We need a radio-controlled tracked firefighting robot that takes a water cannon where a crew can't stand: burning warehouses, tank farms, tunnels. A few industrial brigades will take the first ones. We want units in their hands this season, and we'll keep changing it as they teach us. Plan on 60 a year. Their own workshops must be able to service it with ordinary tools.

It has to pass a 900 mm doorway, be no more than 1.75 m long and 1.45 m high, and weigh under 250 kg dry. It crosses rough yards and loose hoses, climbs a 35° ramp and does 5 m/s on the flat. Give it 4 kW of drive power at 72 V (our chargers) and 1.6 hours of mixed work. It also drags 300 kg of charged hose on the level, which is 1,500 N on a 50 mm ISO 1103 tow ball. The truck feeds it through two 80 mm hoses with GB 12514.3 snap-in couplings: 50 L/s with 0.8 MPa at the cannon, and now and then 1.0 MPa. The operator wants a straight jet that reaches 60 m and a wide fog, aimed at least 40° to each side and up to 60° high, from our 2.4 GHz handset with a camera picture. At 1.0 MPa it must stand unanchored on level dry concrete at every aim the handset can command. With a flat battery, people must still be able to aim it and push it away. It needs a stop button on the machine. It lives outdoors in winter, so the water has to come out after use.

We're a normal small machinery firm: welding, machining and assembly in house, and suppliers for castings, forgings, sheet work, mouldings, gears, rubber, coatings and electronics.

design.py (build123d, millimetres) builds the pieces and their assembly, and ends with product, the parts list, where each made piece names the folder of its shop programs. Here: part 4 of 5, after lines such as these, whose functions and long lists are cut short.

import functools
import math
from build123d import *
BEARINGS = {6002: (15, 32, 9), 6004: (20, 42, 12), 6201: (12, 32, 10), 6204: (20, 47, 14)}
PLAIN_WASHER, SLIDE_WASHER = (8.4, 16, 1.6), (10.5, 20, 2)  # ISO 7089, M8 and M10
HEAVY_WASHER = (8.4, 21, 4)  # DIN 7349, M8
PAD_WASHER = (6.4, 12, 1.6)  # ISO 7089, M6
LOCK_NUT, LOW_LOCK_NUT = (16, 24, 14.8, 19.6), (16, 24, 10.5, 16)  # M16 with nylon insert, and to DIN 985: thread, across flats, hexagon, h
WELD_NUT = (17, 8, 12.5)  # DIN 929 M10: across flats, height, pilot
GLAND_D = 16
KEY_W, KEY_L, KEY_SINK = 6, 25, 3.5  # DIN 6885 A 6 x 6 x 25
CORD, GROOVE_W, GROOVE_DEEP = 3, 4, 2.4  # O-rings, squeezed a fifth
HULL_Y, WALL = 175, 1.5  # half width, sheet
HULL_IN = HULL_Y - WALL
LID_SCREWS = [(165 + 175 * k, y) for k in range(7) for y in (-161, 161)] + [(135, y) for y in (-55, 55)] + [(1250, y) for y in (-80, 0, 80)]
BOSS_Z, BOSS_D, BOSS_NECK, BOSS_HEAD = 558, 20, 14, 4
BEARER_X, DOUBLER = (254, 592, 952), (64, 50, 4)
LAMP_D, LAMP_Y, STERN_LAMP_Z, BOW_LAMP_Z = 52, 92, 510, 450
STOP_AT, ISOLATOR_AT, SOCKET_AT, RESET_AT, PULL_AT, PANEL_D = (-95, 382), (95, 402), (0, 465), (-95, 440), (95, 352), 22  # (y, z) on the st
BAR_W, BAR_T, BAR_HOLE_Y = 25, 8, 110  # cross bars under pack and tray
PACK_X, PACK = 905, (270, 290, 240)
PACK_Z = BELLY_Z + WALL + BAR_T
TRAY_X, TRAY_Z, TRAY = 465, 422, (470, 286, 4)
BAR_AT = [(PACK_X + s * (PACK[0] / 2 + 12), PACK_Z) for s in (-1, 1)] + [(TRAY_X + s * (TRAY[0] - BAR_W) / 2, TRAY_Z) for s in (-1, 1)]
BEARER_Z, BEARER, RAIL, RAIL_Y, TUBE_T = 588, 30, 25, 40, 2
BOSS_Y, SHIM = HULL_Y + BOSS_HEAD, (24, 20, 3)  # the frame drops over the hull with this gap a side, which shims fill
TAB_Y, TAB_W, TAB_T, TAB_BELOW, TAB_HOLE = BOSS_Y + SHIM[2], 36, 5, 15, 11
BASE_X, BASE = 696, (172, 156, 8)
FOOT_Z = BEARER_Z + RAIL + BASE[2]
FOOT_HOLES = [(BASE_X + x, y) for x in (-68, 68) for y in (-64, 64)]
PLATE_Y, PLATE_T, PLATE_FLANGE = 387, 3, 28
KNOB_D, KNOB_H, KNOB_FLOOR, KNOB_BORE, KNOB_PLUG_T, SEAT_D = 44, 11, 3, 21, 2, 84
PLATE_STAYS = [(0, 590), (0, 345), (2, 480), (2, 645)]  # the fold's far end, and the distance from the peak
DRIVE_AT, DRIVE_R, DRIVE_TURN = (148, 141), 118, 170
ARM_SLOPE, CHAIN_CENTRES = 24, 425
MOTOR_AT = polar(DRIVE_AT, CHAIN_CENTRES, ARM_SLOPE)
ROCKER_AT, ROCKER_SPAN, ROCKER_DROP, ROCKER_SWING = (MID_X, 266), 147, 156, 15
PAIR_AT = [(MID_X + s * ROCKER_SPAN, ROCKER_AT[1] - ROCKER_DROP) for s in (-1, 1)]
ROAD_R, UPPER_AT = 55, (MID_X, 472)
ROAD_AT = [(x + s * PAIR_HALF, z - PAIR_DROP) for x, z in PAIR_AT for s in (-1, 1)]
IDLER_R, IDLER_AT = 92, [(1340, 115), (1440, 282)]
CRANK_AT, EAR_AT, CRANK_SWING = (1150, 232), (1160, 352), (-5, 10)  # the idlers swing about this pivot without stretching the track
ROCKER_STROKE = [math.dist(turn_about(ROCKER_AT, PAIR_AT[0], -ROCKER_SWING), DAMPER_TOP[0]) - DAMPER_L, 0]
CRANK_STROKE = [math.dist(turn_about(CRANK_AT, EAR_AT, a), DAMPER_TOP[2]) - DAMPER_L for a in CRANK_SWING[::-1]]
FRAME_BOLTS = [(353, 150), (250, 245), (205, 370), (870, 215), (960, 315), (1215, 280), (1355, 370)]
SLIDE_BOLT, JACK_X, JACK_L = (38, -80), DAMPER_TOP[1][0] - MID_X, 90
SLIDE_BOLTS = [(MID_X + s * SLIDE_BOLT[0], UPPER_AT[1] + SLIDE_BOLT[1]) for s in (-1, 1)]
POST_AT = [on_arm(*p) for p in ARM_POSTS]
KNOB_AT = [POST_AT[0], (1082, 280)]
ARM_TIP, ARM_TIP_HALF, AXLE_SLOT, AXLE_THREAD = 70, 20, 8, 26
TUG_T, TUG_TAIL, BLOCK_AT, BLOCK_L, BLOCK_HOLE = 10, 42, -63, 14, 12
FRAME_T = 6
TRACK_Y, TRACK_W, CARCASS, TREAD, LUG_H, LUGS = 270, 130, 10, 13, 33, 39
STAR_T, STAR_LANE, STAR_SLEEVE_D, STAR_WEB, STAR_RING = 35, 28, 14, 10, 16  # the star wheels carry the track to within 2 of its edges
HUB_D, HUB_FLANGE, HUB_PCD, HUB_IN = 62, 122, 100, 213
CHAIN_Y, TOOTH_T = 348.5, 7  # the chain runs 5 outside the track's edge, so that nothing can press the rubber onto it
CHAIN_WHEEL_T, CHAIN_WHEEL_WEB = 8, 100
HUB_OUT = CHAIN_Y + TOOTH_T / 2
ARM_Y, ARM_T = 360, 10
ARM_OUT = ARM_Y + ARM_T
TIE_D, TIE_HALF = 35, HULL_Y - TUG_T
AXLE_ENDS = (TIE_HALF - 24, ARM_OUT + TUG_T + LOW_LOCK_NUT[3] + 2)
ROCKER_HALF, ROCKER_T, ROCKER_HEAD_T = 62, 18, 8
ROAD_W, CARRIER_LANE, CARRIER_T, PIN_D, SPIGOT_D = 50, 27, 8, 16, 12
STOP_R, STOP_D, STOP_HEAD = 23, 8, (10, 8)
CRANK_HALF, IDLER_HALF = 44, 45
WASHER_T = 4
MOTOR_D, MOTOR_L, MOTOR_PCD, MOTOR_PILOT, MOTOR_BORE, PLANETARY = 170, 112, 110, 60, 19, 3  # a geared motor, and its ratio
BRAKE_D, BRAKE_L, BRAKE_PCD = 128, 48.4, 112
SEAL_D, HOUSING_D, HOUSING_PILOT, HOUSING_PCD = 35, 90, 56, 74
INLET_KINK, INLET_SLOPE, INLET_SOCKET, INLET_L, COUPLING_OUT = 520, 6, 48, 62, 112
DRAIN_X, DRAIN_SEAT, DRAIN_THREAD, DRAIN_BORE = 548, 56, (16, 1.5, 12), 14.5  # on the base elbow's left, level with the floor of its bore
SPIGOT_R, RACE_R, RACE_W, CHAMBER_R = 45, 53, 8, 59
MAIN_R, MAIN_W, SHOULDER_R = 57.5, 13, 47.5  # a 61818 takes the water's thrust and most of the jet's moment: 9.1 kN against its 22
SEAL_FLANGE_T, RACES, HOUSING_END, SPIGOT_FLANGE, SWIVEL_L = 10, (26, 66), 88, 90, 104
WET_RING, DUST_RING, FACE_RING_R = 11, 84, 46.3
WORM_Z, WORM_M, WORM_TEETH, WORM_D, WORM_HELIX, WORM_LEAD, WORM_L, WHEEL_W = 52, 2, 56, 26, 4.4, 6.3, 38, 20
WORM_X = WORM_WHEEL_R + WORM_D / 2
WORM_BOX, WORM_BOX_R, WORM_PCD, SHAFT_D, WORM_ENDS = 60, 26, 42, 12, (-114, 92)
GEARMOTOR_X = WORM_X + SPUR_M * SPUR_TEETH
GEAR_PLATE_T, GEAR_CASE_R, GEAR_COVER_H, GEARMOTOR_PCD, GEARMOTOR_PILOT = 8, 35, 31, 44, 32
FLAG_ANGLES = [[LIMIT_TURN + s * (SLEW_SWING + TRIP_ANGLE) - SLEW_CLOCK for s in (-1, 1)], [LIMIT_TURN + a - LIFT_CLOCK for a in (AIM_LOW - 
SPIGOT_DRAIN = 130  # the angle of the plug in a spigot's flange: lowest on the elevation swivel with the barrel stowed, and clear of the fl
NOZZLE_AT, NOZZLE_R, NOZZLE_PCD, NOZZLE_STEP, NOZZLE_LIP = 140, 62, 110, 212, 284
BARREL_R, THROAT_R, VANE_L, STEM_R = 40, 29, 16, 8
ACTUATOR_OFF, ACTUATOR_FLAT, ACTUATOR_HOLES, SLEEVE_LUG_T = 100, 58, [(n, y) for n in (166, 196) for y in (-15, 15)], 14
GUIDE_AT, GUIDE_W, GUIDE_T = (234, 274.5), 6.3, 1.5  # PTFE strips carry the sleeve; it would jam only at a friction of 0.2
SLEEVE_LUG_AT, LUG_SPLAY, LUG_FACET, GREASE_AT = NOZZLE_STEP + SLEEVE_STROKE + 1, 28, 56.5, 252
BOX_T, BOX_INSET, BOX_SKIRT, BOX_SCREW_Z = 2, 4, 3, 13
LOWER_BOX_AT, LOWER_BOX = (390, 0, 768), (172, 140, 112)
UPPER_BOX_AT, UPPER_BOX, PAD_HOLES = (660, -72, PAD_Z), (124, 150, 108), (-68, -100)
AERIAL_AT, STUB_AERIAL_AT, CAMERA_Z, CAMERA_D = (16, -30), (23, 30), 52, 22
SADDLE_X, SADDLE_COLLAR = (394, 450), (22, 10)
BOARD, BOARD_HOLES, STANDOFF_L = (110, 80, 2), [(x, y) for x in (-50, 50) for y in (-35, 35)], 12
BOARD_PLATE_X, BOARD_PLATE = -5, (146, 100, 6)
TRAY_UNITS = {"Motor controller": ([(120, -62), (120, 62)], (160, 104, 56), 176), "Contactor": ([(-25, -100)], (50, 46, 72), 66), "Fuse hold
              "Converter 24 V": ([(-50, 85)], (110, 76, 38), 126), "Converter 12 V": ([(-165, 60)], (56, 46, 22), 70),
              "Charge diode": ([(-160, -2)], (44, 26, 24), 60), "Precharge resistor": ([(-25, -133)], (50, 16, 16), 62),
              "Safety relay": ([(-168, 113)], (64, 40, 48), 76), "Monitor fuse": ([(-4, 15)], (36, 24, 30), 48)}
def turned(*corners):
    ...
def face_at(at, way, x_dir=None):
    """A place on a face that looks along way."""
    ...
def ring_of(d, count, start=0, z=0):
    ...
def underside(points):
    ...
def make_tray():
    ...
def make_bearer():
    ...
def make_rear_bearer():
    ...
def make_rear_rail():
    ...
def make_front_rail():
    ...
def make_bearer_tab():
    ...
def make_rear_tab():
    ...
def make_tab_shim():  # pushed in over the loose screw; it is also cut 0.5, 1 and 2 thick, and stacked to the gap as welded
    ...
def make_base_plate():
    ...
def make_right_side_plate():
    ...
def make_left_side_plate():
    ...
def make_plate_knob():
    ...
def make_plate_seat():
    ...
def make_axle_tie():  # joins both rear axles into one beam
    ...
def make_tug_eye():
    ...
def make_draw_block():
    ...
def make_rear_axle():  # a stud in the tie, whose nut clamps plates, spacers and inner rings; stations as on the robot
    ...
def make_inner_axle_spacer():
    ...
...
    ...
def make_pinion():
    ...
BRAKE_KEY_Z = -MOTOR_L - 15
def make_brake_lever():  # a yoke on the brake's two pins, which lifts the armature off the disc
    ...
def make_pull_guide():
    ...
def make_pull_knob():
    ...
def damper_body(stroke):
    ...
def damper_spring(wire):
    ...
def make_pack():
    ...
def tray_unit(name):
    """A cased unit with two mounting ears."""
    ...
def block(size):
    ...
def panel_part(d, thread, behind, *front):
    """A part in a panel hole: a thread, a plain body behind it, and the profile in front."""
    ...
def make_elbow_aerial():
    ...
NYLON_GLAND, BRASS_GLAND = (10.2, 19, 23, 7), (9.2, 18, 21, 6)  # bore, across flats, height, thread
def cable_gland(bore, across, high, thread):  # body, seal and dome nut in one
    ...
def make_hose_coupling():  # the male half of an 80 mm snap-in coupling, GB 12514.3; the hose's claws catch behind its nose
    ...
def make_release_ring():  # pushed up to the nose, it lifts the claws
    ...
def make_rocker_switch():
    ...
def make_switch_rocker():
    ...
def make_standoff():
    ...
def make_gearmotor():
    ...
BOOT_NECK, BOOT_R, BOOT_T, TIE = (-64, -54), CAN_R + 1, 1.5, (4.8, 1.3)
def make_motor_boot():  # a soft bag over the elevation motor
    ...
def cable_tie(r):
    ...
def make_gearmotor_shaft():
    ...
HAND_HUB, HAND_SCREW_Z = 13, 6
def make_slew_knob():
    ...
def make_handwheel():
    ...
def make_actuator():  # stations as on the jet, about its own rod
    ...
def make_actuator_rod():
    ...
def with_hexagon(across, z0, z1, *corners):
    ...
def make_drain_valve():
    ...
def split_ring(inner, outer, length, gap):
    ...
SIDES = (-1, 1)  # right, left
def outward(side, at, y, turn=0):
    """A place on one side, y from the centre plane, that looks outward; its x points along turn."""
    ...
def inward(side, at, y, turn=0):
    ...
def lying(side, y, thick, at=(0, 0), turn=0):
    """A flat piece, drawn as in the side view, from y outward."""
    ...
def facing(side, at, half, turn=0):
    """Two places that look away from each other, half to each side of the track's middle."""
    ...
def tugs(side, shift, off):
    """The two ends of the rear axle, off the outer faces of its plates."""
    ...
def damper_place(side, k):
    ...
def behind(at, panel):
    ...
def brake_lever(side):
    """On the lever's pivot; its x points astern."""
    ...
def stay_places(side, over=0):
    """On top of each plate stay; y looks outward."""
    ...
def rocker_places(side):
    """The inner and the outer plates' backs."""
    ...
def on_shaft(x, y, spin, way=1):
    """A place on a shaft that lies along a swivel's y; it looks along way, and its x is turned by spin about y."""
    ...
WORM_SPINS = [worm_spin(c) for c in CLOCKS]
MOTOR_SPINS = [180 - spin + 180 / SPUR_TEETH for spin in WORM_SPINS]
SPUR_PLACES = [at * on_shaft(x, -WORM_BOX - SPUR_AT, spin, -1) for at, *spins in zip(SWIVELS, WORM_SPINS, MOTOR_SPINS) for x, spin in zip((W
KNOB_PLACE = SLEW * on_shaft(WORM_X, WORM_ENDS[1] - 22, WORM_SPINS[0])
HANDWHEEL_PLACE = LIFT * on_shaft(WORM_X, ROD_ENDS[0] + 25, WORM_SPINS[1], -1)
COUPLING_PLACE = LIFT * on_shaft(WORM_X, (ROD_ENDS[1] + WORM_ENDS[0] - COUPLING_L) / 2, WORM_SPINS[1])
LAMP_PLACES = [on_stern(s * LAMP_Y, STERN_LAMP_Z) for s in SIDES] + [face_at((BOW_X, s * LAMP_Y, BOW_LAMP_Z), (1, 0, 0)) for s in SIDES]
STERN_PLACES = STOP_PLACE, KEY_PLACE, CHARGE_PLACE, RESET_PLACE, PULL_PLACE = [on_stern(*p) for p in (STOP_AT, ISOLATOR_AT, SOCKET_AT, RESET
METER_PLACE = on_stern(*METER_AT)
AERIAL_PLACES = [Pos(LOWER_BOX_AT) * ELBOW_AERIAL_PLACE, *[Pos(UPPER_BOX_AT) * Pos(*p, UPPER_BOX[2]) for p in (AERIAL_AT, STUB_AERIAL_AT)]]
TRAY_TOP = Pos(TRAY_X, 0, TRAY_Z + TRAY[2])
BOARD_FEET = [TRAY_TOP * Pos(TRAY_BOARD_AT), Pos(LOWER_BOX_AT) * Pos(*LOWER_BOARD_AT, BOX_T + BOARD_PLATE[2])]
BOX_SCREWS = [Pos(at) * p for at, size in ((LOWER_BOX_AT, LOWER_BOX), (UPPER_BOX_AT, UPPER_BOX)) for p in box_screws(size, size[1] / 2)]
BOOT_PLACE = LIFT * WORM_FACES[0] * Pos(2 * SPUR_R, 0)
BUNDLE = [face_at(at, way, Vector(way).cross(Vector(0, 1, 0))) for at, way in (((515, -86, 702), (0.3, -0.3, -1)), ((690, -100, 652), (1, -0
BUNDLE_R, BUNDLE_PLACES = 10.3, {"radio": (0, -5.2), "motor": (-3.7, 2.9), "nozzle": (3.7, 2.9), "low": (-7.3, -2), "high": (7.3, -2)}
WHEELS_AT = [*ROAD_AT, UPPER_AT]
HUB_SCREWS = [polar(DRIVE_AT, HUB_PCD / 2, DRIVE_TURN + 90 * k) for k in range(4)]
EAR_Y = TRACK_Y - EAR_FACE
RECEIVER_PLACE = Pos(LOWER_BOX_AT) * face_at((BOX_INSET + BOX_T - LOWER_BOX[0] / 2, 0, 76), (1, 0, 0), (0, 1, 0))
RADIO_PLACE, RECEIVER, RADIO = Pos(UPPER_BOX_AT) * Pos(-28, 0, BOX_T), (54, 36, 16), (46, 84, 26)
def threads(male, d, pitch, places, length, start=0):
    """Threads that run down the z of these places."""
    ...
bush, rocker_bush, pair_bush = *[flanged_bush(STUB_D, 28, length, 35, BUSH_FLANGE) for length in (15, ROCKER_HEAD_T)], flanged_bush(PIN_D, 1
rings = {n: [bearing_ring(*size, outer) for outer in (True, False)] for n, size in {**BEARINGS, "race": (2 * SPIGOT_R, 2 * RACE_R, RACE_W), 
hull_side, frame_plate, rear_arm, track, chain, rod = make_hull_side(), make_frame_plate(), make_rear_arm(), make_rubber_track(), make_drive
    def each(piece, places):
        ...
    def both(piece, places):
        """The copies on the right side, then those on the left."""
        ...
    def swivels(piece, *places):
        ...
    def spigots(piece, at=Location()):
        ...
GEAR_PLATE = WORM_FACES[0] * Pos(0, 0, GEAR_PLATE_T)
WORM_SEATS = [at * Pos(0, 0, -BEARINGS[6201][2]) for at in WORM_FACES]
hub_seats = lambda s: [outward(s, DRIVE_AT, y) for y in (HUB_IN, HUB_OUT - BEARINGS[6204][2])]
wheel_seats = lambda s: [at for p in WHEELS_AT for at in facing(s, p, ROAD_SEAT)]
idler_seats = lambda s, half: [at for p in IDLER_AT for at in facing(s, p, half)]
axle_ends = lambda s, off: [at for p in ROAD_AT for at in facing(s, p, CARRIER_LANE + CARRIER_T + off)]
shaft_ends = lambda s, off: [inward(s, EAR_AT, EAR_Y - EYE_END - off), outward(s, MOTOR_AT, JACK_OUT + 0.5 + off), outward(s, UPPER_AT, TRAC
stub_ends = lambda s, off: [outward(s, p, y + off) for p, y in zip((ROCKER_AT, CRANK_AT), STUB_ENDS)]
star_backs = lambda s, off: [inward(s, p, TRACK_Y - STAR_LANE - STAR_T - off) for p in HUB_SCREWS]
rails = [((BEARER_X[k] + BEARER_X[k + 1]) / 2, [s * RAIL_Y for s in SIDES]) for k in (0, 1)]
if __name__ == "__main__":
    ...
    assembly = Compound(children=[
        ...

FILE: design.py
        *both(make_brake_lever(), lambda s: [brake_lever(s)]),  # Brake lever
        *both(cap_screw(6, 60), lambda s: [inward(s, MOTOR_AT, HULL_IN - MOTOR_L - BRAKE_L, 90 * s) * Pos(p) for p in ring_of(BRAKE_PCD, 3)]),  # Brake screw
        *both(turned((12.5, 0), (SEAL_D / 2 + 0.1, 0), (SEAL_D / 2 + 0.1, FRAME_T), (14, FRAME_T), (14, 2), (12.5, 2)), lambda s: [outward(s, MOTOR_AT, HULL_Y)]),  # Shaft seal
        *both(make_jackshaft(), lambda s: [outward(s, MOTOR_AT, 0, PINION_TURN)]),  # Jackshaft
        *both(parallel_key(), lambda s: [outward(s, MOTOR_AT, y, PINION_TURN) * Pos(r - KEY_SINK, 0, 0) for y, r in zip([HULL_IN + BRAKE_KEY_Z, *KEY_STATIONS], (10, MOTOR_BORE / 2, 10))]),  # Shaft key
        *both(make_pinion(), lambda s: [outward(s, MOTOR_AT, HUB_OUT, PINION_TURN)]),  # Pinion
        *both(make_shaft_spacer(), lambda s: [outward(s, MOTOR_AT, HUB_OUT)]),  # Shaft spacer
        *both(make_bearing_housing(), lambda s: [outward(s, MOTOR_AT, ARM_Y, ARM_SLOPE)]),  # Bearing housing
        *both(button_screw(6, 16), lambda s: [outward(s, MOTOR_AT, ARM_OUT + 8, ARM_SLOPE) * Pos(p) for p in ring_of(HOUSING_PCD, 3)]),  # Housing screw
        *both(rings[6204][0], lambda s: [*hub_seats(s), outward(s, MOTOR_AT, ARM_Y)]),  # Drive bearing outer ring
        *both(rings[6204][1], lambda s: [*hub_seats(s), outward(s, MOTOR_AT, ARM_Y)]),  # Drive bearing inner ring

        *both(make_rear_axle(), lambda s: [outward(s, DRIVE_AT, 0)]),  # Rear axle
        outward(1, DRIVE_AT, -TIE_HALF) * make_axle_tie(),  # Axle tie-1
        *both(make_inner_axle_spacer(), lambda s: [inward(s, DRIVE_AT, HUB_IN)]),  # Inner axle spacer
        *both(make_outer_axle_spacer(), lambda s: [outward(s, DRIVE_AT, HUB_OUT)]),  # Outer axle spacer
        *both(make_drive_hub(), lambda s: [outward(s, DRIVE_AT, 0, DRIVE_TURN)]),  # Drive hub
        *both(make_hub_sleeve(), lambda s: [outward(s, DRIVE_AT, HUB_IN + BEARINGS[6204][2])]),  # Hub sleeve
        *both(make_star_wheel(), lambda s: facing(s, DRIVE_AT, STAR_LANE, DRIVE_TURN)),  # Star wheel
        *both(make_star_sleeve(), lambda s: [at for p in HUB_SCREWS for at in facing(s, p, STAR_LANE)]),  # Star sleeve
        *both(make_chain_wheel_ring(), lambda s: [outward(s, DRIVE_AT, TRACK_Y + STAR_LANE + STAR_T, DRIVE_TURN)]),  # Chain wheel ring
        *both(make_chain_wheel(), lambda s: [outward(s, DRIVE_AT, CHAIN_Y, DRIVE_TURN)]),  # Chain wheel
        *both(button_screw(8, 55), lambda s: star_backs(s, WASHER_T)),  # Star screw
        *both(button_screw(8, 70), lambda s: [outward(s, p, HUB_OUT + CHAIN_WHEEL_T - TOOTH_T) for p in HUB_SCREWS]),  # Chain wheel screw
        *both(chain, lambda s: [lying(s, CHAIN_Y, 0)]),  # Roller chain
        *both(rear_arm, lambda s: [lying(s, ARM_Y, ARM_T, DRIVE_AT, ARM_SLOPE)]),  # Rear arm
        *both(button_screw(10, 30), lambda s: [outward(s, POST_AT[1], ARM_OUT + WASHER_T)]),  # Arm screw
        *both(make_tug_eye(), lambda s: tugs(s, (0, 0), 0)),  # Tug eye
        *both(make_draw_block(), lambda s: tugs(s, (BLOCK_AT, 0), 0)),  # Draw block
        *both(button_screw(5, 16), lambda s: [at * Pos(0, v * BLOCK_HOLE) for at in tugs(s, (BLOCK_AT, 0), TUG_T) for v in (-1, 1)]),  # Block screw
        *both(hex_bolt(6, 45), lambda s: [at * Rot(0, -90, 0) for at in tugs(s, (BLOCK_AT - BLOCK_L / 2, 0), TUG_T / 2)]),  # Draw bolt
        *both(lock_nut(LOW_LOCK_NUT), lambda s: tugs(s, (0, 0), TUG_T)[1:]),  # Axle nut

        *both(make_rocker_plate(), rocker_places),  # Rocker plate
        *both(make_lapped_rocker_plate(), rocker_places),  # Lapped rocker plate
        *both(rocker_bush, lambda s: facing(s, ROCKER_AT, ROCKER_HALF + ROCKER_T) + facing(s, ROCKER_AT, ROCKER_HALF + ROCKER_HEAD_T)),  # Rocker bush
        *both(bush, lambda s: facing(s, CRANK_AT, CRANK_HALF)),  # Pivot bush
        *both(make_pivot_washer(), lambda s: stub_ends(s, 0)),  # Pivot washer
        *both(cap_screw(10, 20), lambda s: stub_ends(s, WASHER_T)),  # Pivot screw
        *both(make_pair_pin(), lambda s: [outward(s, p, TRACK_Y) for p in PAIR_AT]),  # Pair pin
        *both(button_screw(8, 20), lambda s: [at for p in PAIR_AT for at in facing(s, p, ROCKER_HALF + ROCKER_SEAT)]),  # Pin screw
        *both(make_pair_spacer(), lambda s: [lying(s, y, PAIR_SPACER_L, p) for p in PAIR_AT for y in (TRACK_Y - ROCKER_HALF, TRACK_Y + ROCKER_HALF - PAIR_SPACER_L)]),  # Pair spacer
        *both(make_stop_pin(), lambda s: [at for x, z in PAIR_AT for at in facing(s, (x, z + STOP_R), ROCKER_HALF)]),  # Stop pin
        *both(make_wheel_carrier(), lambda s: [lying(s, y, CARRIER_T, p) for p in PAIR_AT for y in (TRACK_Y - CARRIER_LANE - CARRIER_T, TRACK_Y + CARRIER_LANE)]),  # Wheel carrier
        *both(pair_bush, lambda s: [at for p in PAIR_AT for at in facing(s, p, CARRIER_LANE + CARRIER_T)]),  # Carrier bush
        *both(make_wheel_axle(), lambda s: [outward(s, p, TRACK_Y) for p in ROAD_AT]),  # Wheel axle
        *both(make_wheel_spacer(), lambda s: [at for p in ROAD_AT for at in facing(s, p, ROAD_OUT)] + [outward(s, UPPER_AT, TRACK_Y + ROAD_OUT)]),  # Wheel spacer
        *both(make_wheel_sleeve(), lambda s: [outward(s, UPPER_AT, TRACK_Y - ROAD_SEAT)]),  # Wheel sleeve
        *both(plain_washer(), lambda s: axle_ends(s, 0)),  # Wheel washer
        *both(button_screw(8, 16), lambda s: axle_ends(s, PLAIN_WASHER[2])),  # Wheel screw
        *both(make_road_wheel(), lambda s: [outward(s, p, TRACK_Y) for p in WHEELS_AT]),  # Road wheel
        *both(make_bearing_cup(), lambda s: [at for p in WHEELS_AT for at in facing(s, p, 0)]),  # Bearing cup
        *both(rings[6002][0], wheel_seats),  # Wheel bearing outer ring
        *both(rings[6002][1], wheel_seats),  # Wheel bearing inner ring

        *both(make_idler_arm(), lambda s: [lying(s, TRACK_Y, 0, CRANK_AT)]),  # Idler arm
        *both(cap_screw(10, 45), lambda s: [outward(s, EAR_AT, TRACK_Y + EAR_FACE)]),  # Ear screw
        *both(make_short_damper_post(), lambda s: [inward(s, EAR_AT, EAR_Y)]),  # Short damper post
        *both(make_idler_axle(), lambda s: [outward(s, p, TRACK_Y) for p in IDLER_AT]),  # Idler axle
        *both(rings[6004][0], lambda s: idler_seats(s, IDLER_HALF - BEARINGS[6004][2])),  # Idler bearing outer ring
        *both(rings[6004][1], lambda s: idler_seats(s, IDLER_HALF - BEARINGS[6004][2])),  # Idler bearing inner ring
        *both(make_idler_hub(), lambda s: idler_seats(s, IDLER_HALF)),  # Idler hub
        *both(make_idler_disc(), lambda s: idler_seats(s, IDLER_HALF)),  # Idler disc
        *both(make_idler_cap(), lambda s: idler_seats(s, IDLER_HALF + DISC_FLOOR)),  # Idler cap
        *both(make_idler_washer(), lambda s: idler_seats(s, IDLER_HALF + DISC_SEAT)),  # Idler washer
        *both(button_screw(8, 16), lambda s: idler_seats(s, IDLER_HALF + DISC_SEAT + WASHER_T)),  # Idler screw
        *both(make_end_washer(), lambda s: shaft_ends(s, 0) + star_backs(s, 0)),  # End washer
        *both(button_screw(8, 16), lambda s: shaft_ends(s, WASHER_T)),  # End screw
        *both(damper_body(ROCKER_STROKE), lambda s: [damper_place(s, k) for k in (0, 1)]),  # Rocker damper
        *both(rod, lambda s: [damper_place(s, k) for k in (0, 1)]),  # Rocker damper rod
        *both(damper_spring(7), lambda s: [damper_place(s, k) for k in (0, 1)]),  # Rocker damper spring
        *both(damper_body(CRANK_STROKE), lambda s: [damper_place(s, 2)]),  # Idler damper
        *both(rod, lambda s: [damper_place(s, 2)]),  # Idler damper rod
        *both(damper_spring(6), lambda s: [damper_place(s, 2)]),  # Idler damper spring
        *both(track, lambda s: [lying(s, TRACK_Y, 0)]),  # Rubber track
        lying(-1, PLATE_Y, 0) * make_right_side_plate(),  # Right side plate-1
        lying(1, PLATE_Y, 0) * make_left_side_plate(),  # Left side plate-1
        *both(make_plate_seat(), lambda s: [outward(s, p, ARM_OUT) for p in KNOB_AT]),  # Plate seat
        *both(make_plate_knob(), lambda s: [outward(s, p, PLATE_Y) for p in KNOB_AT]),  # Plate knob
        *both(turned((0, -KNOB_PLUG_T), (KNOB_BORE / 2 + 0.1, -KNOB_PLUG_T, 0.5), (KNOB_BORE / 2 + 0.1, 0), (0, 0)), lambda s: [outward(s, p, PLATE_Y + KNOB_H) for p in KNOB_AT]),  # Knob plug
        *both(button_screw(10, 45), lambda s: [outward(s, KNOB_AT[0], PLATE_Y + KNOB_FLOOR)]),  # Rear knob screw
        *both(button_screw(10, 40), lambda s: [outward(s, KNOB_AT[1], PLATE_Y + KNOB_FLOOR)]),  # Front knob screw
        *both(button_screw(6, 10), lambda s: stay_places(s, PLATE_T)),  # Plate screw

        Pos(PACK_X, 0, PACK_Z) * make_pack(),  # Battery pack-1
        *each(cap_screw(6, 10), [Pos(x, s * BAR_HOLE_Y, z + 4) for x, z in BAR_AT for s in SIDES]),  # Bar screw
        Pos(TRAY_X, 0, TRAY_Z) * make_tray(),  # Tray-1
        *each(tray_unit("Motor controller"), [TRAY_TOP * Pos(p) for p in TRAY_UNITS["Motor controller"][0]]),  # Motor controller
        *each(tray_unit("Contactor"), [TRAY_TOP * Pos(p) for p in TRAY_UNITS["Contactor"][0]]),  # Contactor
        *each(tray_unit("Fuse holder"), [TRAY_TOP * Pos(p) for p in TRAY_UNITS["Fuse holder"][0]]),  # Fuse holder
        *each(tray_unit("Converter 24 V"), [TRAY_TOP * Pos(p) for p in TRAY_UNITS["Converter 24 V"][0]]),  # Converter 24 V
        *each(tray_unit("Converter 12 V"), [TRAY_TOP * Pos(p) for p in TRAY_UNITS["Converter 12 V"][0]]),  # Converter 12 V
        *each(tray_unit("Charge diode"), [TRAY_TOP * Pos(p) for p in TRAY_UNITS["Charge diode"][0]]),  # Charge diode
        *each(tray_unit("Precharge resistor"), [TRAY_TOP * Pos(p) for p in TRAY_UNITS["Precharge resistor"][0]]),  # Precharge resistor
        *each(tray_unit("Safety relay"), [TRAY_TOP * Pos(p) for p in TRAY_UNITS["Safety relay"][0]]),  # Safety relay
        *each(tray_unit("Monitor fuse"), [TRAY_TOP * Pos(p) for p in TRAY_UNITS["Monitor fuse"][0]]),  # Monitor fuse
        *each(cap_screw(4, 8), [TRAY_TOP * Pos(x + s * span / 2, y, 3) for places, _, span in TRAY_UNITS.values() for x, y in places for s in SIDES]),  # Unit screw
        *each(make_standoff(), [at * Pos(p) for at in BOARD_FEET for p in BOARD_HOLES]),  # Standoff
        BOARD_FEET[0] * Pos(0, 0, STANDOFF_L) * make_drive_board(),  # Drive board-1
        BOARD_FEET[1] * Pos(0, 0, STANDOFF_L) * make_monitor_board(),  # Monitor board-1
        *each(cap_screw(3, 6), [at * Pos(*p, STANDOFF_L + BOARD[2]) for at in BOARD_FEET for p in BOARD_HOLES]),  # Board screw
        *each(panel_part(LAMP_D, 14, 40, (32, 0), (32, 4, 2), (25, 4), (24, 2), (0, 3)), LAMP_PLACES),  # Lamp
        METER_PLACE * panel_part(LAMP_D, 14, 40, (29, 0), (29, 4, 1.5), (24, 4), (23, 2), (0, 2)),  # Charge meter-1
        *each(nut(LAMP_D, 60, 6), [behind(at, WALL) for at in [*LAMP_PLACES, METER_PLACE]]),  # Lamp nut
        STOP_PLACE * panel_part(PANEL_D, 13, 44, (15, 0), (15, 10), (9, 10), (9, 16), (20, 16), (20, 30, -8), (0, 30)),  # Stop button-1
        KEY_PLACE * panel_part(PANEL_D, 13, 44, (15, 0), (15, 12, 2), (8, 12), (8, 20, 1), (0, 20)),  # Key switch-1
        CHARGE_PLACE * panel_part(PANEL_D, 13, 26, (15, 0), (15, 9, 2), (0, 9)),  # Charge socket-1
        RESET_PLACE * panel_part(PANEL_D, 13, 36, (12.5, 0), (12.5, 3, 1), (9, 3), (9, 2), (0, 2)),  # Reset button-1
        PULL_PLACE * make_pull_guide(),  # Pull guide-1
        PULL_PLACE * make_pull_knob(),  # Pull knob-1
        *each(nut(PANEL_D, 27, 5), [behind(at, WALL) for at in STERN_PLACES]),  # Panel nut

        Pos(BEARER_X[0], 0, BEARER_Z + BEARER / 2) * Rot(90, 0, 0) * make_rear_bearer(),  # Rear bearer-1
        *each(make_bearer(), [Location((x, 0, BEARER_Z + BEARER / 2), (90, 0, 0)) for x in BEARER_X[1:]]),  # Bearer
        *each(make_rear_rail(), [Location((rails[0][0], y, BEARER_Z + RAIL / 2), (0, 90, 0)) for y in rails[0][1]]),  # Rear rail
        *each(make_front_rail(), [Location((rails[1][0], y, BEARER_Z + RAIL / 2), (0, 90, 0)) for y in rails[1][1]]),  # Front rail
        *both(make_rear_tab(), lambda s: [lying(s, TAB_Y, TAB_T, (BEARER_X[0], BOSS_Z))]),  # Rear tab
        *both(make_bearer_tab(), lambda s: [lying(s, TAB_Y, TAB_T, (x, BOSS_Z)) for x in BEARER_X[1:]]),  # Bearer tab
        Pos(BASE_X, 0, BEARER_Z + RAIL) * make_base_plate(),  # Base plate-1
        *both(make_tab_shim(), lambda s: [lying(s, BOSS_Y, SHIM[2], (x, BOSS_Z)) for x in BEARER_X]),  # Tab shim
        *both(plain_washer(HEAVY_WASHER), lambda s: [outward(s, (x, BOSS_Z), TAB_Y + TAB_T) for x in BEARER_X]),  # Tab washer
        *both(button_screw(8, 25), lambda s: [outward(s, (x, BOSS_Z), TAB_Y + TAB_T + HEAVY_WASHER[2]) for x in BEARER_X]),  # Tab screw
        SIDE_VIEW * make_base_elbow(),  # Base elbow-1
        *each(make_drain_valve(), [SIDE_VIEW * DRAIN_SEAT_AT, FORK * FORK_DRAIN_AT]),  # Drain valve
        *each(cap_screw(8, 20), underside([(x, y, FOOT_Z - BASE[2]) for x, y in FOOT_HOLES])),  # Foot screw
        FORK * make_inlet_fork(),  # Inlet fork-1
        *each(make_inlet_pipe(), INLETS),  # Inlet pipe
        *each(make_hose_coupling(), [at * Pos(0, 0, INLET_L) for at in INLETS]),  # Hose coupling
        *each(make_release_ring(), [at * Pos(0, 0, INLET_L) for at in INLETS]),  # Release ring
        *each(o_ring(82), [at * Pos(0, 0, INLET_L - TAIL_SOCKET + GROOVE_DEEP / 2) for at in INLETS]),  # Inlet ring

        *swivels(make_swivel_housing()),  # Swivel housing
        *swivels(make_seal_flange()),  # Seal flange
        *spigots(make_spigot()),  # Spigot
        *spigots(set_screw(8, 8), flag_place(SPIGOT_DRAIN)),  # Swivel plug
        *spigots(make_worm_wheel()),  # Worm wheel
        *spigots(parallel_key(*WHEEL_KEY[::2]), Pos(SPIGOT_R - WHEEL_KEY[1], 0, WORM_Z)),  # Wheel key
        *spigots(split_ring(*CLIP_R, CLIP_T, 6), Pos(0, 0, CLIP_AT - CLIP_T)),  # Spigot clip
        *spigots(make_clip_washer(), Pos(0, 0, CLIP_AT)),  # Clip washer
        *swivels(rings["race"][0], Pos(0, 0, RACES[0])),  # Swivel bearing outer ring
        *swivels(rings["race"][1], Pos(0, 0, RACES[0])),  # Swivel bearing inner ring
        *swivels(rings["main"][0], Pos(0, 0, RACES[1])),  # Main bearing outer ring
        *swivels(rings["main"][1], Pos(0, 0, RACES[1])),  # Main bearing inner ring
        *swivels(o_ring(2 * SPIGOT_R - 0.6), Pos(0, 0, GROOVE_DEEP / 2), Pos(0, 0, WET_RING), Pos(0, 0, SWIVEL_L - GROOVE_DEEP / 2)),  # Water ring
        NOZZLE * Pos(0, 0, NOZZLE_AT + GROOVE_DEEP / 2) * o_ring(2 * SPIGOT_R - 0.6),  # Water ring-7
        *swivels(o_ring(2 * SHOULDER_R - 0.6), Pos(0, 0, DUST_RING)),  # Dust ring
        *each(cap_screw(6, 35), UPSTREAM_SCREWS[0] + UPSTREAM_SCREWS[1]),  # Swivel screw
        *each(cap_screw(6, 25), DOWNSTREAM_SCREWS[0] + DOWNSTREAM_SCREWS[1] + NOZZLE_SCREWS),  # Flange screw
        *each(make_worm(), [at * on_shaft(WORM_X, 0, spin) for at, spin in zip(SWIVELS, WORM_SPINS)]),  # Worm
        *swivels(rings[6201][0], *WORM_SEATS),  # Worm bearing outer ring
        *swivels(rings[6201][1], *WORM_SEATS),  # Worm bearing inner ring
        *swivels(make_worm_cap(), WORM_FACES[1]),  # Worm cap
        *swivels(make_gear_plate(), WORM_FACES[0]),  # Gear plate
        *swivels(button_screw(5, 16), *[at * Pos(x, y, t) for at, t in zip(WORM_FACES, (GEAR_PLATE_T, WORM_CAP_T)) for x, y, _ in WORM_HOLES], *[GEAR_PLATE * Pos(p) for p in GEARMOTOR_HOLES]),  # Worm box screw
        *swivels(make_gearmotor(), WORM_FACES[0] * Pos(2 * SPUR_R, 0)),  # Gearmotor
        *each(make_gearmotor_shaft(), [at * on_shaft(GEARMOTOR_X, -WORM_BOX, spin, -1) for at, spin in zip(SWIVELS, MOTOR_SPINS)]),  # Gearmotor shaft
        *each(make_spur_gear(), SPUR_PLACES),  # Spur gear
        *each(set_screw(5, 8), [at * face_at((SHAFT_FLAT + 8, 0, z), (1, 0, 0)) for at, z in [*[(p, SET_SCREW_Z) for p in SPUR_PLACES], (KNOB_PLACE, HAND_SCREW_Z), (HANDWHEEL_PLACE, HAND_SCREW_Z), (COUPLING_PLACE, 6), (COUPLING_PLACE, COUPLING_L - 6)]]),  # Set screw
        *swivels(make_gear_cover(), GEAR_PLATE),  # Gear cover
        *swivels(cap_screw(5, 40), *[GEAR_PLATE * Pos(*p, GEAR_COVER_H) for p in COVER_HOLES]),  # Cover screw
        *swivels(make_limit_block(), LIMIT_PLACE),  # Limit block
        *swivels(cap_screw(5, 35), *[LIMIT_PLACE * Pos(*p, LIMIT_H) for p in LIMIT_HOLES]),  # Limit screw
        *swivels(turned((0, 0), (4, 0, 0.5), (4, SWITCH_L - 4), (2.5, SWITCH_L), (0, SWITCH_L)), *[LIMIT_PLACE * at for at in switch_places(SWITCH_TIP)]),  # Proximity switch
        *swivels(nut(8, 13, 4), *[LIMIT_PLACE * at for at in switch_places(LIMIT_FACES[1])]),  # Switch nut
        *each(hex_bolt(8, 12), [at * Rot(0, 0, clock) * flag_place(a) for at, clock, angles in zip(SWIVELS, CLOCKS, FLAG_ANGLES) for a in angles]),  # Limit bolt
        *swivels(with_hexagon(7, 0, 3, (0, -5.5), (3, -5.5), (3, 3), (2.2, 6), (3.25, 8), (2, 10), (0, 10)), NIPPLE_AT),  # Grease nipple
        KNOB_PLACE * make_slew_knob(),  # Slew knob-1
        BOOT_PLACE * make_motor_boot(),  # Motor boot-1
        BOOT_PLACE * Pos(0, 0, sum(BOOT_NECK) / 2) * cable_tie(BOOT_R),  # Boot tie-1

        *each(cable_tie(BUNDLE_R), BUNDLE),  # Cable tie

        RISER * make_riser(),  # Riser-1
        LOOP * make_return_bend(),  # Return bend-1
        LOOP * PLUG_SEAT_AT * with_hexagon(17, 0, 6, (0, -12), (6, -12, 0.5), (6, 1), (0, 1)),  # Drain plug-1
        GAUGE_SEAT_AT * with_hexagon(14, 0, 9, (0, -10), (5, -10), (5, 9), (14, 11), (17, 26), (20, 26), (20, 34, 1.5), (16, 34), (16, 32), (0, 32)),  # Pressure gauge-1
        GRIP_SEAT_AT * make_grip(),  # Grip-1
        GRIP_SEAT_AT * Pos(0, 0, GRIP_SEAT_T) * plain_washer(),  # Grip washer-1
        GRIP_SEAT_AT * Pos(0, 0, GRIP_SEAT_T + PLAIN_WASHER[2]) * cap_screw(8, 55),  # Grip screw-1
        LIFT * face_at((WORM_X, 0, WORM_Z), (0, 0, -1), (0, 1, 0)) * make_rod_lug(),  # Rod lug-1
        COUPLING_PLACE * make_rod_coupling(),  # Rod coupling-1
        LIFT * on_shaft(WORM_X, 0, WORM_SPINS[1]) * make_handwheel_rod(),  # Handwheel rod-1
        HANDWHEEL_PLACE * make_handwheel(),  # Handwheel-1
        OUTLET * make_outlet_elbow(),  # Outlet elbow-1
        NOZZLE * make_nozzle_body(),  # Nozzle body-1
        NOZZLE * Pos(0, 0, NOZZLE_AT) * make_straightener(),  # Straightener-1
        NOZZLE * make_baffle(),  # Baffle-1
        NOZZLE * face_at((0, 0, NOZZLE_AT), (0, 0, -1)) * cap_screw(8, 30),  # Baffle screw-1
        NOZZLE * Pos(0, 0, SLEEVE_RING) * o_ring(2 * BARREL_R - 5.2),  # Sleeve ring-1
        *each(split_ring(GUIDE_FLOOR, GUIDE_FLOOR + GUIDE_T, GUIDE_W, 3), [NOZZLE * Pos(0, 0, z + 0.1) for z in GUIDE_AT]),  # Guide strip
        NOZZLE * make_nozzle_sleeve(),  # Nozzle sleeve-1
        NOZZLE * make_sleeve_lug(),  # Sleeve lug-1
        *each(cap_screw(5, 16), [NOZZLE * at for at in LUG_SCREWS]),  # Lug screw
        NOZZLE * GREASE_SCREW * button_screw(5, 6),  # Grease screw-1
        NOZZLE * Pos(ACTUATOR_OFF, 0, 0) * make_actuator(),  # Nozzle actuator-1
        NOZZLE * Pos(ACTUATOR_OFF, 0, 0) * make_actuator_rod(),  # Actuator rod-1
        NOZZLE * Pos(ACTUATOR_OFF, 0, SLEEVE_LUG_AT + SLEEVE_LUG_T) * button_screw(8, 25),  # Rod screw-1
        *each(cap_screw(5, 80), [NOZZLE * face_at((ACTUATOR_FLAT + 72, y, n), (1, 0, 0)) for n, y in ACTUATOR_HOLES]),  # Actuator screw

        Pos(LOWER_BOX_AT) * make_lower_box(),  # Lower box-1
        Pos(LOWER_BOX_AT) * make_lower_cover(),  # Lower cover-1
        Pos(LOWER_BOX_AT) * box_seal(LOWER_BOX),  # Lower box seal-1
        Pos(LOWER_BOX_AT) * Pos(0, 0, BOX_T) * make_board_plate(),  # Board plate-1
        *each(make_saddle_collar(), [FORK * at for at in BOX_SEATS]),  # Saddle collar
        *each(button_screw(6, 30), [Pos(x, 0, LOWER_BOX_AT[2] + BOX_T + BOARD_PLATE[2]) for x in SADDLE_X]),  # Saddle screw
        *each(cable_gland(*BRASS_GLAND), [Pos(LOWER_BOX_AT) * at for at in GLAND_PLACES]),  # Gland
        *each(nut(GLAND_D, 19, 2.8), [behind(Pos(LOWER_BOX_AT) * at, BOX_T) for at in GLAND_PLACES]),  # Gland nut
        Pos(LOWER_BOX_AT) * SWITCH_PLACE * make_rocker_switch(),  # Rocker switch-1
        Pos(LOWER_BOX_AT) * SWITCH_PLACE * make_switch_rocker(),  # Switch rocker-1
        RECEIVER_PLACE * block(RECEIVER),  # Monitor receiver-1
        Pos(UPPER_BOX_AT) * make_upper_box(),  # Upper box-1
        Pos(UPPER_BOX_AT) * make_upper_cover(),  # Upper cover-1
        Pos(UPPER_BOX_AT) * box_seal(UPPER_BOX),  # Upper box seal-1
        *each(plain_washer(PAD_WASHER), [Pos(UPPER_BOX_AT) * Pos(*p, BOX_T) for p in UPPER_BOX_HOLES]),  # Pad washer
        *each(cap_screw(6, 16), [Pos(UPPER_BOX_AT) * Pos(*p, BOX_T + PAD_WASHER[2]) for p in UPPER_BOX_HOLES]),  # Pad screw
        Pos(UPPER_BOX_AT) * CAMERA_PLACE * panel_part(CAMERA_D, 12, 50, (13, 0), (13, 15, 1), (9, 15), (9, 13), (0, 13)),  # Camera-1
        behind(Pos(UPPER_BOX_AT) * CAMERA_PLACE, BOX_T) * nut(CAMERA_D, 27, 5),  # Panel nut-6
        RADIO_PLACE * block(RADIO),  # Radio unit-1
        *each(button_screw(4, 10), BOX_SCREWS),  # Box screw
        *each(make_box_lug(), [at * face_at((0, 0, -BOX_T), (-1, 0, 0), (0, 0, 1)) for at in BOX_SCREWS]),  # Box lug
        AERIAL_PLACES[0] * make_elbow_aerial(),  # Elbow aerial-1
        AERIAL_PLACES[1] * panel_part(6, 8, 11, (5, 0), (5, 6), (3, 9), (2.5, 80, 1), (0, 80)),  # Aerial-1
        AERIAL_PLACES[2] * panel_part(6, 8, 11, (5, 0), (4.5, 22, 1), (0, 22)),  # Stub aerial-1
        *each(nut(6, 8, 2), [behind(at, BOX_T) for at in AERIAL_PLACES]),  # Aerial nut
    ])

    # ------------------------------------------------------------ pieces
    RED, BLACK, GREY, ANODISED = "#c8161d paint", "#1d1f22 paint", "#9a9fa4 paint", "#1d1f22 anodised"
    STEEL, SHAFT, ALU, SHEET, CAST = "mild steel S235", "steel C45", "aluminium 6061-T6", "aluminium 5052-H32", "aluminium A356"
    MADE = {
        (STEEL, RED): "Hull floor, Hull side, Stern, Bow, Deck, Weld boss, Boss doubler, Plate stay, Lid boss, Cross tube, Cross bar, Hitch bracket, Rear bearer, Bearer, Rear rail, Front rail, Rear tab, Bearer tab, Base plate",
        (STEEL, BLACK): "Hitch bar",
        (STEEL, "zinc steel"): "Tug eye, Hub sleeve, Shaft spacer, Wheel spacer, Wheel sleeve, Star sleeve, Tab shim",
        (SHAFT, "zinc steel"): "Rocker stub, Idler stub, Jackshaft, Rear axle, Chain wheel, Pair pin, Wheel axle, Idler axle, Spur gear, End washer, Post washer",
        ("alloy steel 42CrMo4", "zinc steel"): "Stop pin",
        ("alloy steel 42CrMo4", "blackened steel"): "Worm",
        ("stainless steel 304", "stainless steel"): "Handwheel rod, Rod coupling, Clip washer",
        ("brass C360", "brass"): "Pivot washer",
        ("phosphor bronze", "bronze"): "Worm wheel",
        (SHEET, RED): "Lid, Right side plate, Left side plate",
        (SHEET, GREY): "Lower box, Lower cover, Upper box, Upper cover, Box lug",
        (SHEET, "aluminium"): "Tray, Board plate",
        (ALU, ANODISED): "Frame plate, Rear arm, Arm post, Plate post, Axle tie, Damper stay, Damper spacer, Tension slide, Draw block, Drive hub, Chain wheel ring, Pair spacer, Wheel carrier, Bearing cup, Idler hub, Nozzle body, Nozzle sleeve, Straightener, Baffle, Sleeve lug, Grip",
        (ALU, "#50555c anodised"): "Plate knob",
        ("aluminium 7075-T6", ANODISED): "Damper post, Idler damper post, Short damper post, Upper wheel post, Inner axle spacer, Outer axle spacer, Idler washer",
        (ALU, "aluminium"): "Bearing housing, Plate seat, Saddle collar",
        (ALU, RED): "Inlet pipe, Seal flange, Spigot, Worm cap, Gear plate, Gear cover, Limit block, Rod lug",
        (CAST, RED): "Inlet fork, Base elbow, Riser, Return bend, Outlet elbow, Swivel housing",
        (CAST, "#2a2d33 paint"): "Rocker plate, Lapped rocker plate, Idler arm",
        ("PA6", "#24272c plastic"): "Star wheel, Road wheel, Idler disc",
        ("acetal (POM)", "#33373d plastic"): "Idler cap",
        ("foam", "black foam"): "Lid gasket",  # closed-cell EPDM sponge
        ("FR4", "green"): "Drive board, Monitor board",
    }
    pieces = {name: {"folder": name.lower().replace(" ", "_"), "material": material, "finish": finish} for (material, finish), names in MADE.items() for name in names.split(", ")}
    pieces["Inlet pipe"]["threads"] = threads(False, TAIL_THREAD, 2, [(0, 0, INLET_L)], TAIL_SOCKET - 5)
    pieces["Rear axle"]["threads"] = threads(True, 16, 2, [(0, 0, AXLE_ENDS[1]), *underside([(0, 0, AXLE_ENDS[0])])], AXLE_THREAD)
    pieces["Axle tie"]["threads"] = threads(False, 16, 2, [(0, 0, 2 * TIE_HALF), *underside([(0, 0, 0)])], 28)
    # Every screw without a lock nut goes in with medium-strength thread lock; the joins name it only on the jackshafts and the rear axles
    STANDARD = {
        "ISO4762 M3x6": "Board screw", "ISO4762 M4x8": "Unit screw", "ISO4762 M5x16": "Lug screw", "ISO4762 M5x35": "Limit screw", "ISO4762 M5x40": "Cover screw", "ISO4762 M5x80": "Actuator screw",
        "ISO4762 M6x10": "Bar screw", "ISO4762 M6x16": "Pad screw", "ISO4762 M6x25": "Stub screw, Flange screw", "ISO4762 M6x35": "Swivel screw", "ISO4762 M6x60": "Brake screw",
        "ISO4762 M8x20": "Motor screw, Foot screw", "ISO4762 M8x30 A4": "Baffle screw", "ISO4762 M8x55": "Grip screw",
        "ISO4762 M10x20": "Pivot screw", "ISO4762 M10x30": "Post screw", "ISO4762 M10x45": "Ear screw", "ISO10642 M10x35": "Upper post screw",
        "ISO7380 M4x10": "Box screw", "ISO7380 M5x6": "Grease screw", "ISO7380 M5x10": "Lid screw", "ISO7380 M5x16": "Block screw, Worm box screw", "ISO7380 M6x10": "Plate screw", "ISO7380 M6x16": "Housing screw", "ISO7380 M6x30": "Saddle screw",
        "ISO7380 M8x16": "Wheel screw, Idler screw, Stay screw, End screw, Plug screw", "ISO7380 M8x20": "Pin screw", "ISO7380 M8x25": "Rod screw, Tab screw", "ISO7380 M8x55": "Star screw", "ISO7380 M8x70": "Chain wheel screw",
        "ISO7380 M10x30": "Arm screw", "ISO7380 M10x40": "Front knob screw", "ISO7380 M10x45": "Rear knob screw",
        "ISO4017 M6x45": "Draw bolt", "ISO4017 M8x12": "Limit bolt", "ISO4017 M10x20": "Frame bolt", "ISO4017 M10x35": "Slide bolt", "ISO4026 M5x8": "Set screw", "ISO7040 M16 stainless": "Tow ball nut",
        "ISO4035 M8x1": "Switch nut", "ISO7089 M6": "Pad washer", "ISO7089 M8": "Grip washer, Wheel washer, Stay washer", "ISO7089 M10": "Slide washer",
        # The ball bearings are sealed on both sides and have C3 clearance
        "BEARING 6204": "Drive bearing outer ring, Drive bearing inner ring", "BEARING 6002": "Wheel bearing outer ring, Wheel bearing inner ring",
        "BEARING 6004": "Idler bearing outer ring, Idler bearing inner ring", "BEARING 6201": "Worm bearing outer ring, Worm bearing inner ring",
        "ORING 89.4x3": "Water ring", "ORING 94.4x3": "Dust ring", "ORING 82x3": "Inlet ring", "ORING 74.8x3": "Sleeve ring",
    }
    pieces |= {name: {"bought": size} | ({"finish": "stainless steel" if size.endswith(("A4", "stainless")) else "zinc steel"} if size.startswith("ISO") else {}) for size, names in STANDARD.items() for name in names.split(", ")}

    def unit(sold_as, *parts):
        """A bought unit and its parts: name, material, finish, grams, threads."""
        for name, material, finish, grams, *tapped in parts:
            pieces[name] = {"bought": sold_as, "material": material, "finish": finish, "grams": grams, **({"threads": sum(tapped, [])} if tapped else {})}

    def panel_thread(d, pitch, length):
        return threads(True, d, pitch, [(0, 0, 0)], length)

    def nut_thread(d, pitch, high):
        return threads(False, d, pitch, [(0, 0, high)], high)

    radial_tap = threads(False, 5, 0.8, [face_at((HAND_HUB, 0, HAND_SCREW_Z), (1, 0, 0))], HAND_HUB - SHAFT_D / 2)
    unit("rubber track 130 x 88 x 39, endless, with aramid cords, 117 drive windows between glass-fibre cross rods, and two rows of guide lugs", ("Rubber track", "rubber NR", "#1b1d1f rubber", 9800))
    unit("roller chain 08B-1, simplex, 102 pitches", ("Roller chain", "steel", "grey steel", 900))
    unit("sprocket 08B-1, 13 teeth, bore 20, keyway 6", ("Pinion", SHAFT, "steel", 210))
    unit("permanent-magnet synchronous motor with planetary gearbox 3:1, 72 V, 2 kW rated and 4.2 kW peak from 2060 to 6200 rpm, 27 / 71 N m at its hollow shaft 19, Hall sensors, steel face for a brake",
         ("Drive motor", "aluminium and copper", BLACK, 6100, threads(False, 8, 1.25, ring_of(MOTOR_PCD, 4, 45), 16), threads(False, 6, 1, underside(ring_of(BRAKE_PCD, 3, 0, -MOTOR_L)), 14)), ("Motor rotor", "steel", "steel", 2100),
         ("Planet carrier", "steel", "steel", 750))
    unit("spring-applied brake 16 N m, 24 V, 30 W, bore 20, 128 x 48.4, balanced for 7000 rpm, with hand release",
         ("Brake body", STEEL, "zinc steel", 2345), ("Brake disc", "steel hub, aluminium disc with linings", "black linings", 255), ("Brake lever", STEEL, "zinc steel", 135))
    unit("twist-lock pull cable, stroke 30, 250 N, M22 x 1.5, sealed, with a normally closed switch", ("Pull guide", "zinc", "chrome", 110, panel_thread(PANEL_D, 1.5, 13)), ("Pull knob", "steel and pa6", "yellow plastic", 45))
    for name, stroke, rate, preload, spring_grams in (("Rocker damper", ROCKER_STROKE, 36, 450, 433), ("Idler damper", CRANK_STROKE, 20, 470, 320)):
        unit(f"hydraulic coil-over damper, stroke {stroke[1] - stroke[0]:.0f}, eyes 16, spring {rate} N/mm with {preload} N as fitted", (name, ALU, BLACK, 330), (f"{name} rod", "steel", "chrome", 190), (f"{name} spring", "spring steel", BLACK, spring_grams))
    unit("hexagon weld nut DIN 929 M10", ("Frame nut", STEEL, RED, 11, threads(False, 10, 1.5, [(0, 0, WELD_NUT[1])], WELD_NUT[1] + 1.2)))
    unit("low hexagon nut with nylon insert DIN 985 M16", ("Axle nut", "steel", "zinc steel", 33, nut_thread(16, 2, LOW_LOCK_NUT[3])))
    unit("heavy washer DIN 7349 M8, 8.4 x 21 x 4", ("Tab washer", "steel", "zinc steel", 9))
    pieces["Plug washer"] = pieces["Tab washer"]
    unit("socket set screw DIN 913 M6 x 90, flat point", ("Jack screw", "steel", "zinc steel", 15, panel_thread(6, 1, JACK_L)))
    unit("rotary shaft seal 25 x 35 x 6, type AS, nbr", ("Shaft seal", "rubber NBR", "black rubber", 7))
    unit("parallel key DIN 6885 A 6 x 6 x 25", ("Shaft key", SHAFT, "steel", 6.7))
    unit("parallel key DIN 6885 A 4 x 4 x 20", ("Wheel key", SHAFT, "steel", 2.4))
    unit("flanged plain bush 25 x 28 x 16.5, flange 35, plastic", ("Pivot bush", "filled pa6 with solid lubricant", "dark grey plastic", 4))
    unit("flanged plain bush 25 x 28 x 9.5, flange 35, plastic", ("Rocker bush", "filled pa6 with solid lubricant", "dark grey plastic", 2.5))
    unit("flanged plain bush 16 x 18 x 9, flange 24, plastic", ("Carrier bush", "filled pa6 with solid lubricant", "dark grey plastic", 1))
    unit("tow ball 50 mm, shank M16", ("Tow ball", "steel", "chrome", 800, threads(True, 16, 2, [(0, 0, 0)], 62, 30)))
    unit("nylon screw gland M16 x 1.5, for 4.5 to 10 mm", ("Nylon gland", "pa6", "black plastic", 6.5, panel_thread(GLAND_D, 1.5, NYLON_GLAND[3])))
    unit("keyed panel socket, 4-pole, 16 A, IP67, M16 x 1.5, with its seal", ("Monitor socket", "pa66", "black plastic", 9, panel_thread(GLAND_D, 1.5, 8), threads(True, GLAND_D, 1, [(0, 0, 12)], 8)))
    unit("keyed cable plug, 4-pole, 16 A, IP67, with coupling nut M16 x 1", ("Monitor plug", "pa66", "black plastic", 12, threads(False, GLAND_D, 1, underside([(0, 0, 4)]), 8)))
    unit("lock nut M16 x 1.5, nylon", ("Nylon gland nut", "pa6", "black plastic", 1.4, nut_thread(GLAND_D, 1.5, 5)))
    unit("ribbed push-in plug for a 21 mm hole", ("Knob plug", "TPE", "#50555c plastic", 1))
    unit("snap-in hose coupling 80 mm, male, 1.6 MPa, with non-return flap, tail M88 x 2", ("Hose coupling", "aluminium", ANODISED, 470, threads(True, TAIL_THREAD, 2, [(0, 0, 0)], TAIL_SOCKET - GROOVE_DEEP, 4)), ("Release ring", "aluminium", ANODISED, 125))
    unit("lithium-polymer battery pack 72 V 45 Ah, 20 cells in series, with protection board and thermistors, 150 A", ("Battery pack", "pouch cells in a steel case", "#2b3f73 paint", 20500))
    unit("motor controller 72 V, 35 A rated, 80 A peak, with field weakening, and key and Hall inputs", ("Motor controller", "aluminium", "aluminium", 1050))
    unit("contactor 120 V DC 150 A, coil 24 V 5 W", ("Contactor", "pa66", "black plastic", 380))
    unit("fuse holder with fuses for 125 V DC: main 125 A, branch 15 A, charge 20 A", ("Fuse holder", "pa66", "black plastic", 100))
    unit("blocking diode module 200 V 50 A", ("Charge diode", "copper and pbt", "black plastic", 40))
    unit("aluminium-cased resistor 220 ohm 50 W", ("Precharge resistor", "aluminium", "aluminium", 30))
    unit("safety relay 24 V, two channels, monitored reset, 2 NO contacts 24 V 10 A", ("Safety relay", "pa66", "yellow plastic", 130))
    unit("electronic fuse 24 V 8 A, limits to 10 A and opens in 0.1 s", ("Monitor fuse", "pa66", "grey plastic", 30))
    unit("DC converter 72 V to 24 V, limited to 15 A, with enable input", ("Converter 24 V", "aluminium", "aluminium", 480))
    unit("DC converter 72 V to 12 V, limited to 3 A, with enable input", ("Converter 12 V", "aluminium", "aluminium", 110))
    unit("radio receiver 2.4 GHz, 8 channels, 5 V", ("Monitor receiver", "abs", "black plastic", 25))
    unit("radio unit 2.4 GHz: 16-channel receiver and 1080p video sender, 12 V 6 W", ("Radio unit", "aluminium", BLACK, 120))
    unit("bullet camera 1080p, 12 V 2 W, M22 x 1.5, IP67, with its seal", ("Camera", "aluminium", BLACK, 60, panel_thread(CAMERA_D, 1.5, 12)))
    unit("whip aerial 2.4 GHz with sealed bulkhead socket M6 x 0.75", ("Aerial", "tpe", "black plastic", 12, panel_thread(6, 0.75, 8)))
    unit("stub aerial 2.4 GHz with sealed bulkhead socket M6 x 0.75", ("Stub aerial", "tpe", "black plastic", 6, panel_thread(6, 0.75, 8)))
    unit("right-angle whip aerial 2.4 GHz with sealed bulkhead socket M6 x 0.75", ("Elbow aerial", "tpe", "black plastic", 16, panel_thread(6, 0.75, 8)))
    unit("lock nut M6 x 0.75", ("Aerial nut", "brass", "brass", 0.5, nut_thread(6, 0.75, 2)))
    unit("flush LED lamp 24 V 10 W, M52 x 1.5, with its seal", ("Lamp", "aluminium", "#d9dde0 plastic", 130, panel_thread(LAMP_D, 1.5, 14)))
    unit("lock nut M52 x 1.5", ("Lamp nut", "pa6", "black plastic", 7, nut_thread(LAMP_D, 1.5, 6)))
    unit("emergency stop button 22 mm, 40 mm head, twist release, 2 NC, 24 V 10 A", ("Stop button", "pa6", "red plastic", 55, panel_thread(PANEL_D, 1.5, 13)))
    unit("push button 22 mm, momentary, flush, 1 NO, 24 V, IP67", ("Reset button", "stainless steel 304", "stainless steel", 30, panel_thread(PANEL_D, 1.5, 13)))
    unit("charge meter for 72 V lithium packs, with a 0 to 5 V output, M52 x 1.5, IP65, with its seal", ("Charge meter", "abs", "black plastic", 70, panel_thread(LAMP_D, 1.5, 14)))
    unit("key switch 22 mm, 125 V DC 2 A, IP65", ("Key switch", "zinc", "chrome", 60, panel_thread(PANEL_D, 1.5, 13)))
    unit("charge socket 84 V 20 A with cap, M22 x 1.5", ("Charge socket", "pa66", "black plastic", 25, panel_thread(PANEL_D, 1.5, 13)))
    unit("lock nut M22 x 1.5", ("Panel nut", "pa6", "grey plastic", 3, nut_thread(PANEL_D, 1.5, 5)))
    unit("brass cable gland M16 x 1.5, for 5 to 9 mm", ("Gland", "brass", "nickel", 20, panel_thread(GLAND_D, 1.5, BRASS_GLAND[3])))
    unit("lock nut M16 x 1.5", ("Gland nut", "brass", "nickel", 2.6, nut_thread(GLAND_D, 1.5, 2.8)))
    unit("lit rocker switch 31 x 25, cut-out 28.5 x 22, 2-pole, 24 V 16 A, IP65, with its seal", ("Rocker switch", "pa66", "black plastic", 11), ("Switch rocker", "pc", "red plastic", 4))
    unit("hexagon standoff M3 x 12, male and female", ("Standoff", "brass", "brass", 2.4, threads(True, 3, 0.5, [(0, 0, 0)], 5), threads(False, 3, 0.5, [(0, 0, STANDOFF_L)], 7)))
    unit("thin section bearing 90 x 106 x 8, four-point, 8.6 kN", ("Swivel bearing outer ring", "bearing steel", "ground steel", 55), ("Swivel bearing inner ring", "bearing steel", "ground steel", 50))
    unit("deep groove ball bearing 61818, 90 x 115 x 13, static rating 22 kN", ("Main bearing outer ring", "bearing steel", "ground steel", 160), ("Main bearing inner ring", "bearing steel", "ground steel", 120))
    unit("split retaining ring of even section without lugs, for a DIN 471 groove on a 90 shaft, 3 x 6.4", ("Spigot clip", "spring steel", "blackened steel", 42))
    unit("guide strip 6.3 x 1.5, bronze-filled PTFE, cut to length", ("Guide strip", "PTFE", "#6b5a44 plastic", 7))
    unit("EPDM sponge edge seal for 2 mm sheet, bonded to a loop of 1000", ("Lower box seal", "rubber EPDM", "black rubber", 20))
    unit("EPDM sponge edge seal for 2 mm sheet, bonded to a loop of 910", ("Upper box seal", "rubber EPDM", "black rubber", 18))
    unit("rubber motor boot for a 56 mm gear motor", ("Motor boot", "rubber EPDM", "black rubber", 70))
    unit("white nylon cable tie, 4.8 wide and 200 long, drawn tight and trimmed", ("Boot tie", "pa66", "white plastic", 1.45))
    unit("cable tie 4.8 x 120, nylon, 220 N", ("Cable tie", "pa66", "black plastic", 0.9))
    unit("planetary gear motor 56 mm, 24 V, 2.2 A, 110 rpm, 3.3 N m, sealed, with terminal box", ("Gearmotor", "steel and zinc", BLACK, 1550, threads(False, 5, 0.8, ring_of(GEARMOTOR_PCD, 4, 45), 10)), ("Gearmotor shaft", SHAFT, "steel", 35))
    unit("inductive proximity switch M8 x 1, range 2 mm, 24 V, NPN, normally closed", ("Proximity switch", "stainless steel", "stainless steel", 15, threads(True, 8, 1, [(0, 0, SWITCH_L - 4)], SWITCH_L - 4)))
    unit("cone-head lubricating nipple M6 x 1, straight", ("Grease nipple", "zinc steel", "zinc steel", 3, panel_thread(6, 1, 5.5)))
    unit("hand knob 50 mm, bore 12", ("Slew knob", "pa6", "black plastic", 45, radial_tap))
    unit("spoked handwheel 120 mm with crank, bore 12", ("Handwheel", "pa6", "black plastic", 210, radial_tap))
    unit("taper screw plug DIN 909 M12 x 1.5", ("Drain plug", "stainless steel 304", RED, 22, panel_thread(12, 1.5, 12)))
    unit("taper screw plug DIN 906 M8 x 1, hexagon socket", ("Swivel plug", "stainless steel 304", "stainless steel", 2.9, panel_thread(8, 1, 8)))
    unit("automatic drain valve M16 x 1.5, 16 bar, bore 10, shuts above 0.3 bar", ("Drain valve", "stainless steel 304", "stainless steel", 75, panel_thread(*DRAIN_THREAD)))
    unit("pressure gauge 40 mm, 0 to 16 bar, back entry M10 x 1", ("Pressure gauge", "stainless steel 304", "stainless steel", 80, panel_thread(10, 1, 10)))
    unit("electric linear actuator 24 V, 1 A, 400 N, 5 mm/s, stroke 20, self-locking, with end switches", ("Nozzle actuator", "aluminium", BLACK, 850), ("Actuator rod", "aluminium", BLACK, 60, threads(False, 8, 1.25, [(0, 0, SLEEVE_LUG_AT)], 18)))
    pieces["Spigot clip"]["flexible"] = pieces["Guide strip"]["flexible"] = True

    # ------------------------------------------------------------ bodies, joints and order
    bodies, joints, joins, loops, couples, stops, springs, drives, order = {"hull": []}, [], [], [], [], [], [], [], []
    UP, DOWN, AHEAD, ASTERN = Vector(0, 0, 1), Vector(0, 0, -1), Vector(1, 0, 0), Vector(-1, 0, 0)

    def all_of(name, count):
        return [f"{name}-{k + 1}" for k in range(count)]

    def share(half):
        """Names the copies of a piece that belong to the first or second of two like assemblies."""
        return lambda name, count=1: all_of(name, 2 * count)[half * count:][:count]

    def put(copies, way=None, travel=60, **more):
        return {"put": [copies] if isinstance(copies, str) else list(copies), **({"from": tuple(way), "travel": travel} if way else {}), **more}

    def lead_in(copies, *moves):
        return put(copies, path=[tuple(m) for m in moves])

    def group(name, *steps):
        return {"group": name, "steps": list(steps)}

    def join(how, piece, *others):
        joins.extend([piece, other, how] for other in others)

    def hinge(name, on, copies, at, axis, **more):
        bodies[name] = copies
        joints.append({"name": name, "type": "hinge", "on": on, "moves": name, "at": tuple(at), "axis": tuple(axis), **more})

    def way_of(place):
        return place.z_axis.direction

    # The hull is seam-welded, then coated
    SIDE, BACK = [Vector(0, s, 0) for s in SIDES], ASTERN.rotate(Axis.Y, -ARM_SLOPE)
    NUTS, STAYS = len(FRAME_BOLTS + SLIDE_BOLTS), len(PLATE_STAYS)
    order += [put("Hull floor-1"), put(all_of("Cross bar", 4)[:2], UP)]
    for k in (0, 1):
        order += [group(f"hull side {k + 1}", put(f"Hull side-{k + 1}"), put(share(k)("Frame nut", NUTS), -SIDE[k], 20)), put(f"@hull side {k + 1}", SIDE[k])]
        join("weld", f"Hull side-{k + 1}", "Hull floor-1", "Stern-1", "Bow-1", "Deck-1", *all_of("Cross tube", 2), *all_of("Cross bar", 4), *share(k)("Weld boss", 5), *share(k)("Boss doubler", 5), *share(k)("Frame nut", NUTS), *share(k)("Plate stay", STAYS))
        for doubler, boss in zip(share(k)("Boss doubler", 5), share(k)("Weld boss", 5)):
            join("weld", doubler, boss, "Deck-1")
    order += [put(all_of("Cross tube", 2), SIDE[0], 370), put(all_of("Cross bar", 4)[2:], UP, 200), put("Stern-1", ASTERN), put("Bow-1", AHEAD), put("Hitch bracket-1", DOWN + ASTERN * 3, 120), put(all_of("Boss doubler", 10), UP),
              *[put(share(k)("Weld boss", 5) + share(k)("Plate stay", STAYS), SIDE[k]) for k in (0, 1)], put("Deck-1", UP, 80), put(all_of("Lid boss", len(LID_SCREWS)), UP, 20)]
    join("weld", "Hull floor-1", "Stern-1", "Bow-1", "Hitch bracket-1", *all_of("Cross bar", 2))
    join("weld", "Deck-1", "Stern-1", "Bow-1", *all_of("Lid boss", len(LID_SCREWS)))
    order += [put("Hitch bar-1", ASTERN, 120), put("Tow ball-1", UP, 260), put("Tow ball nut-1", DOWN, 30)]
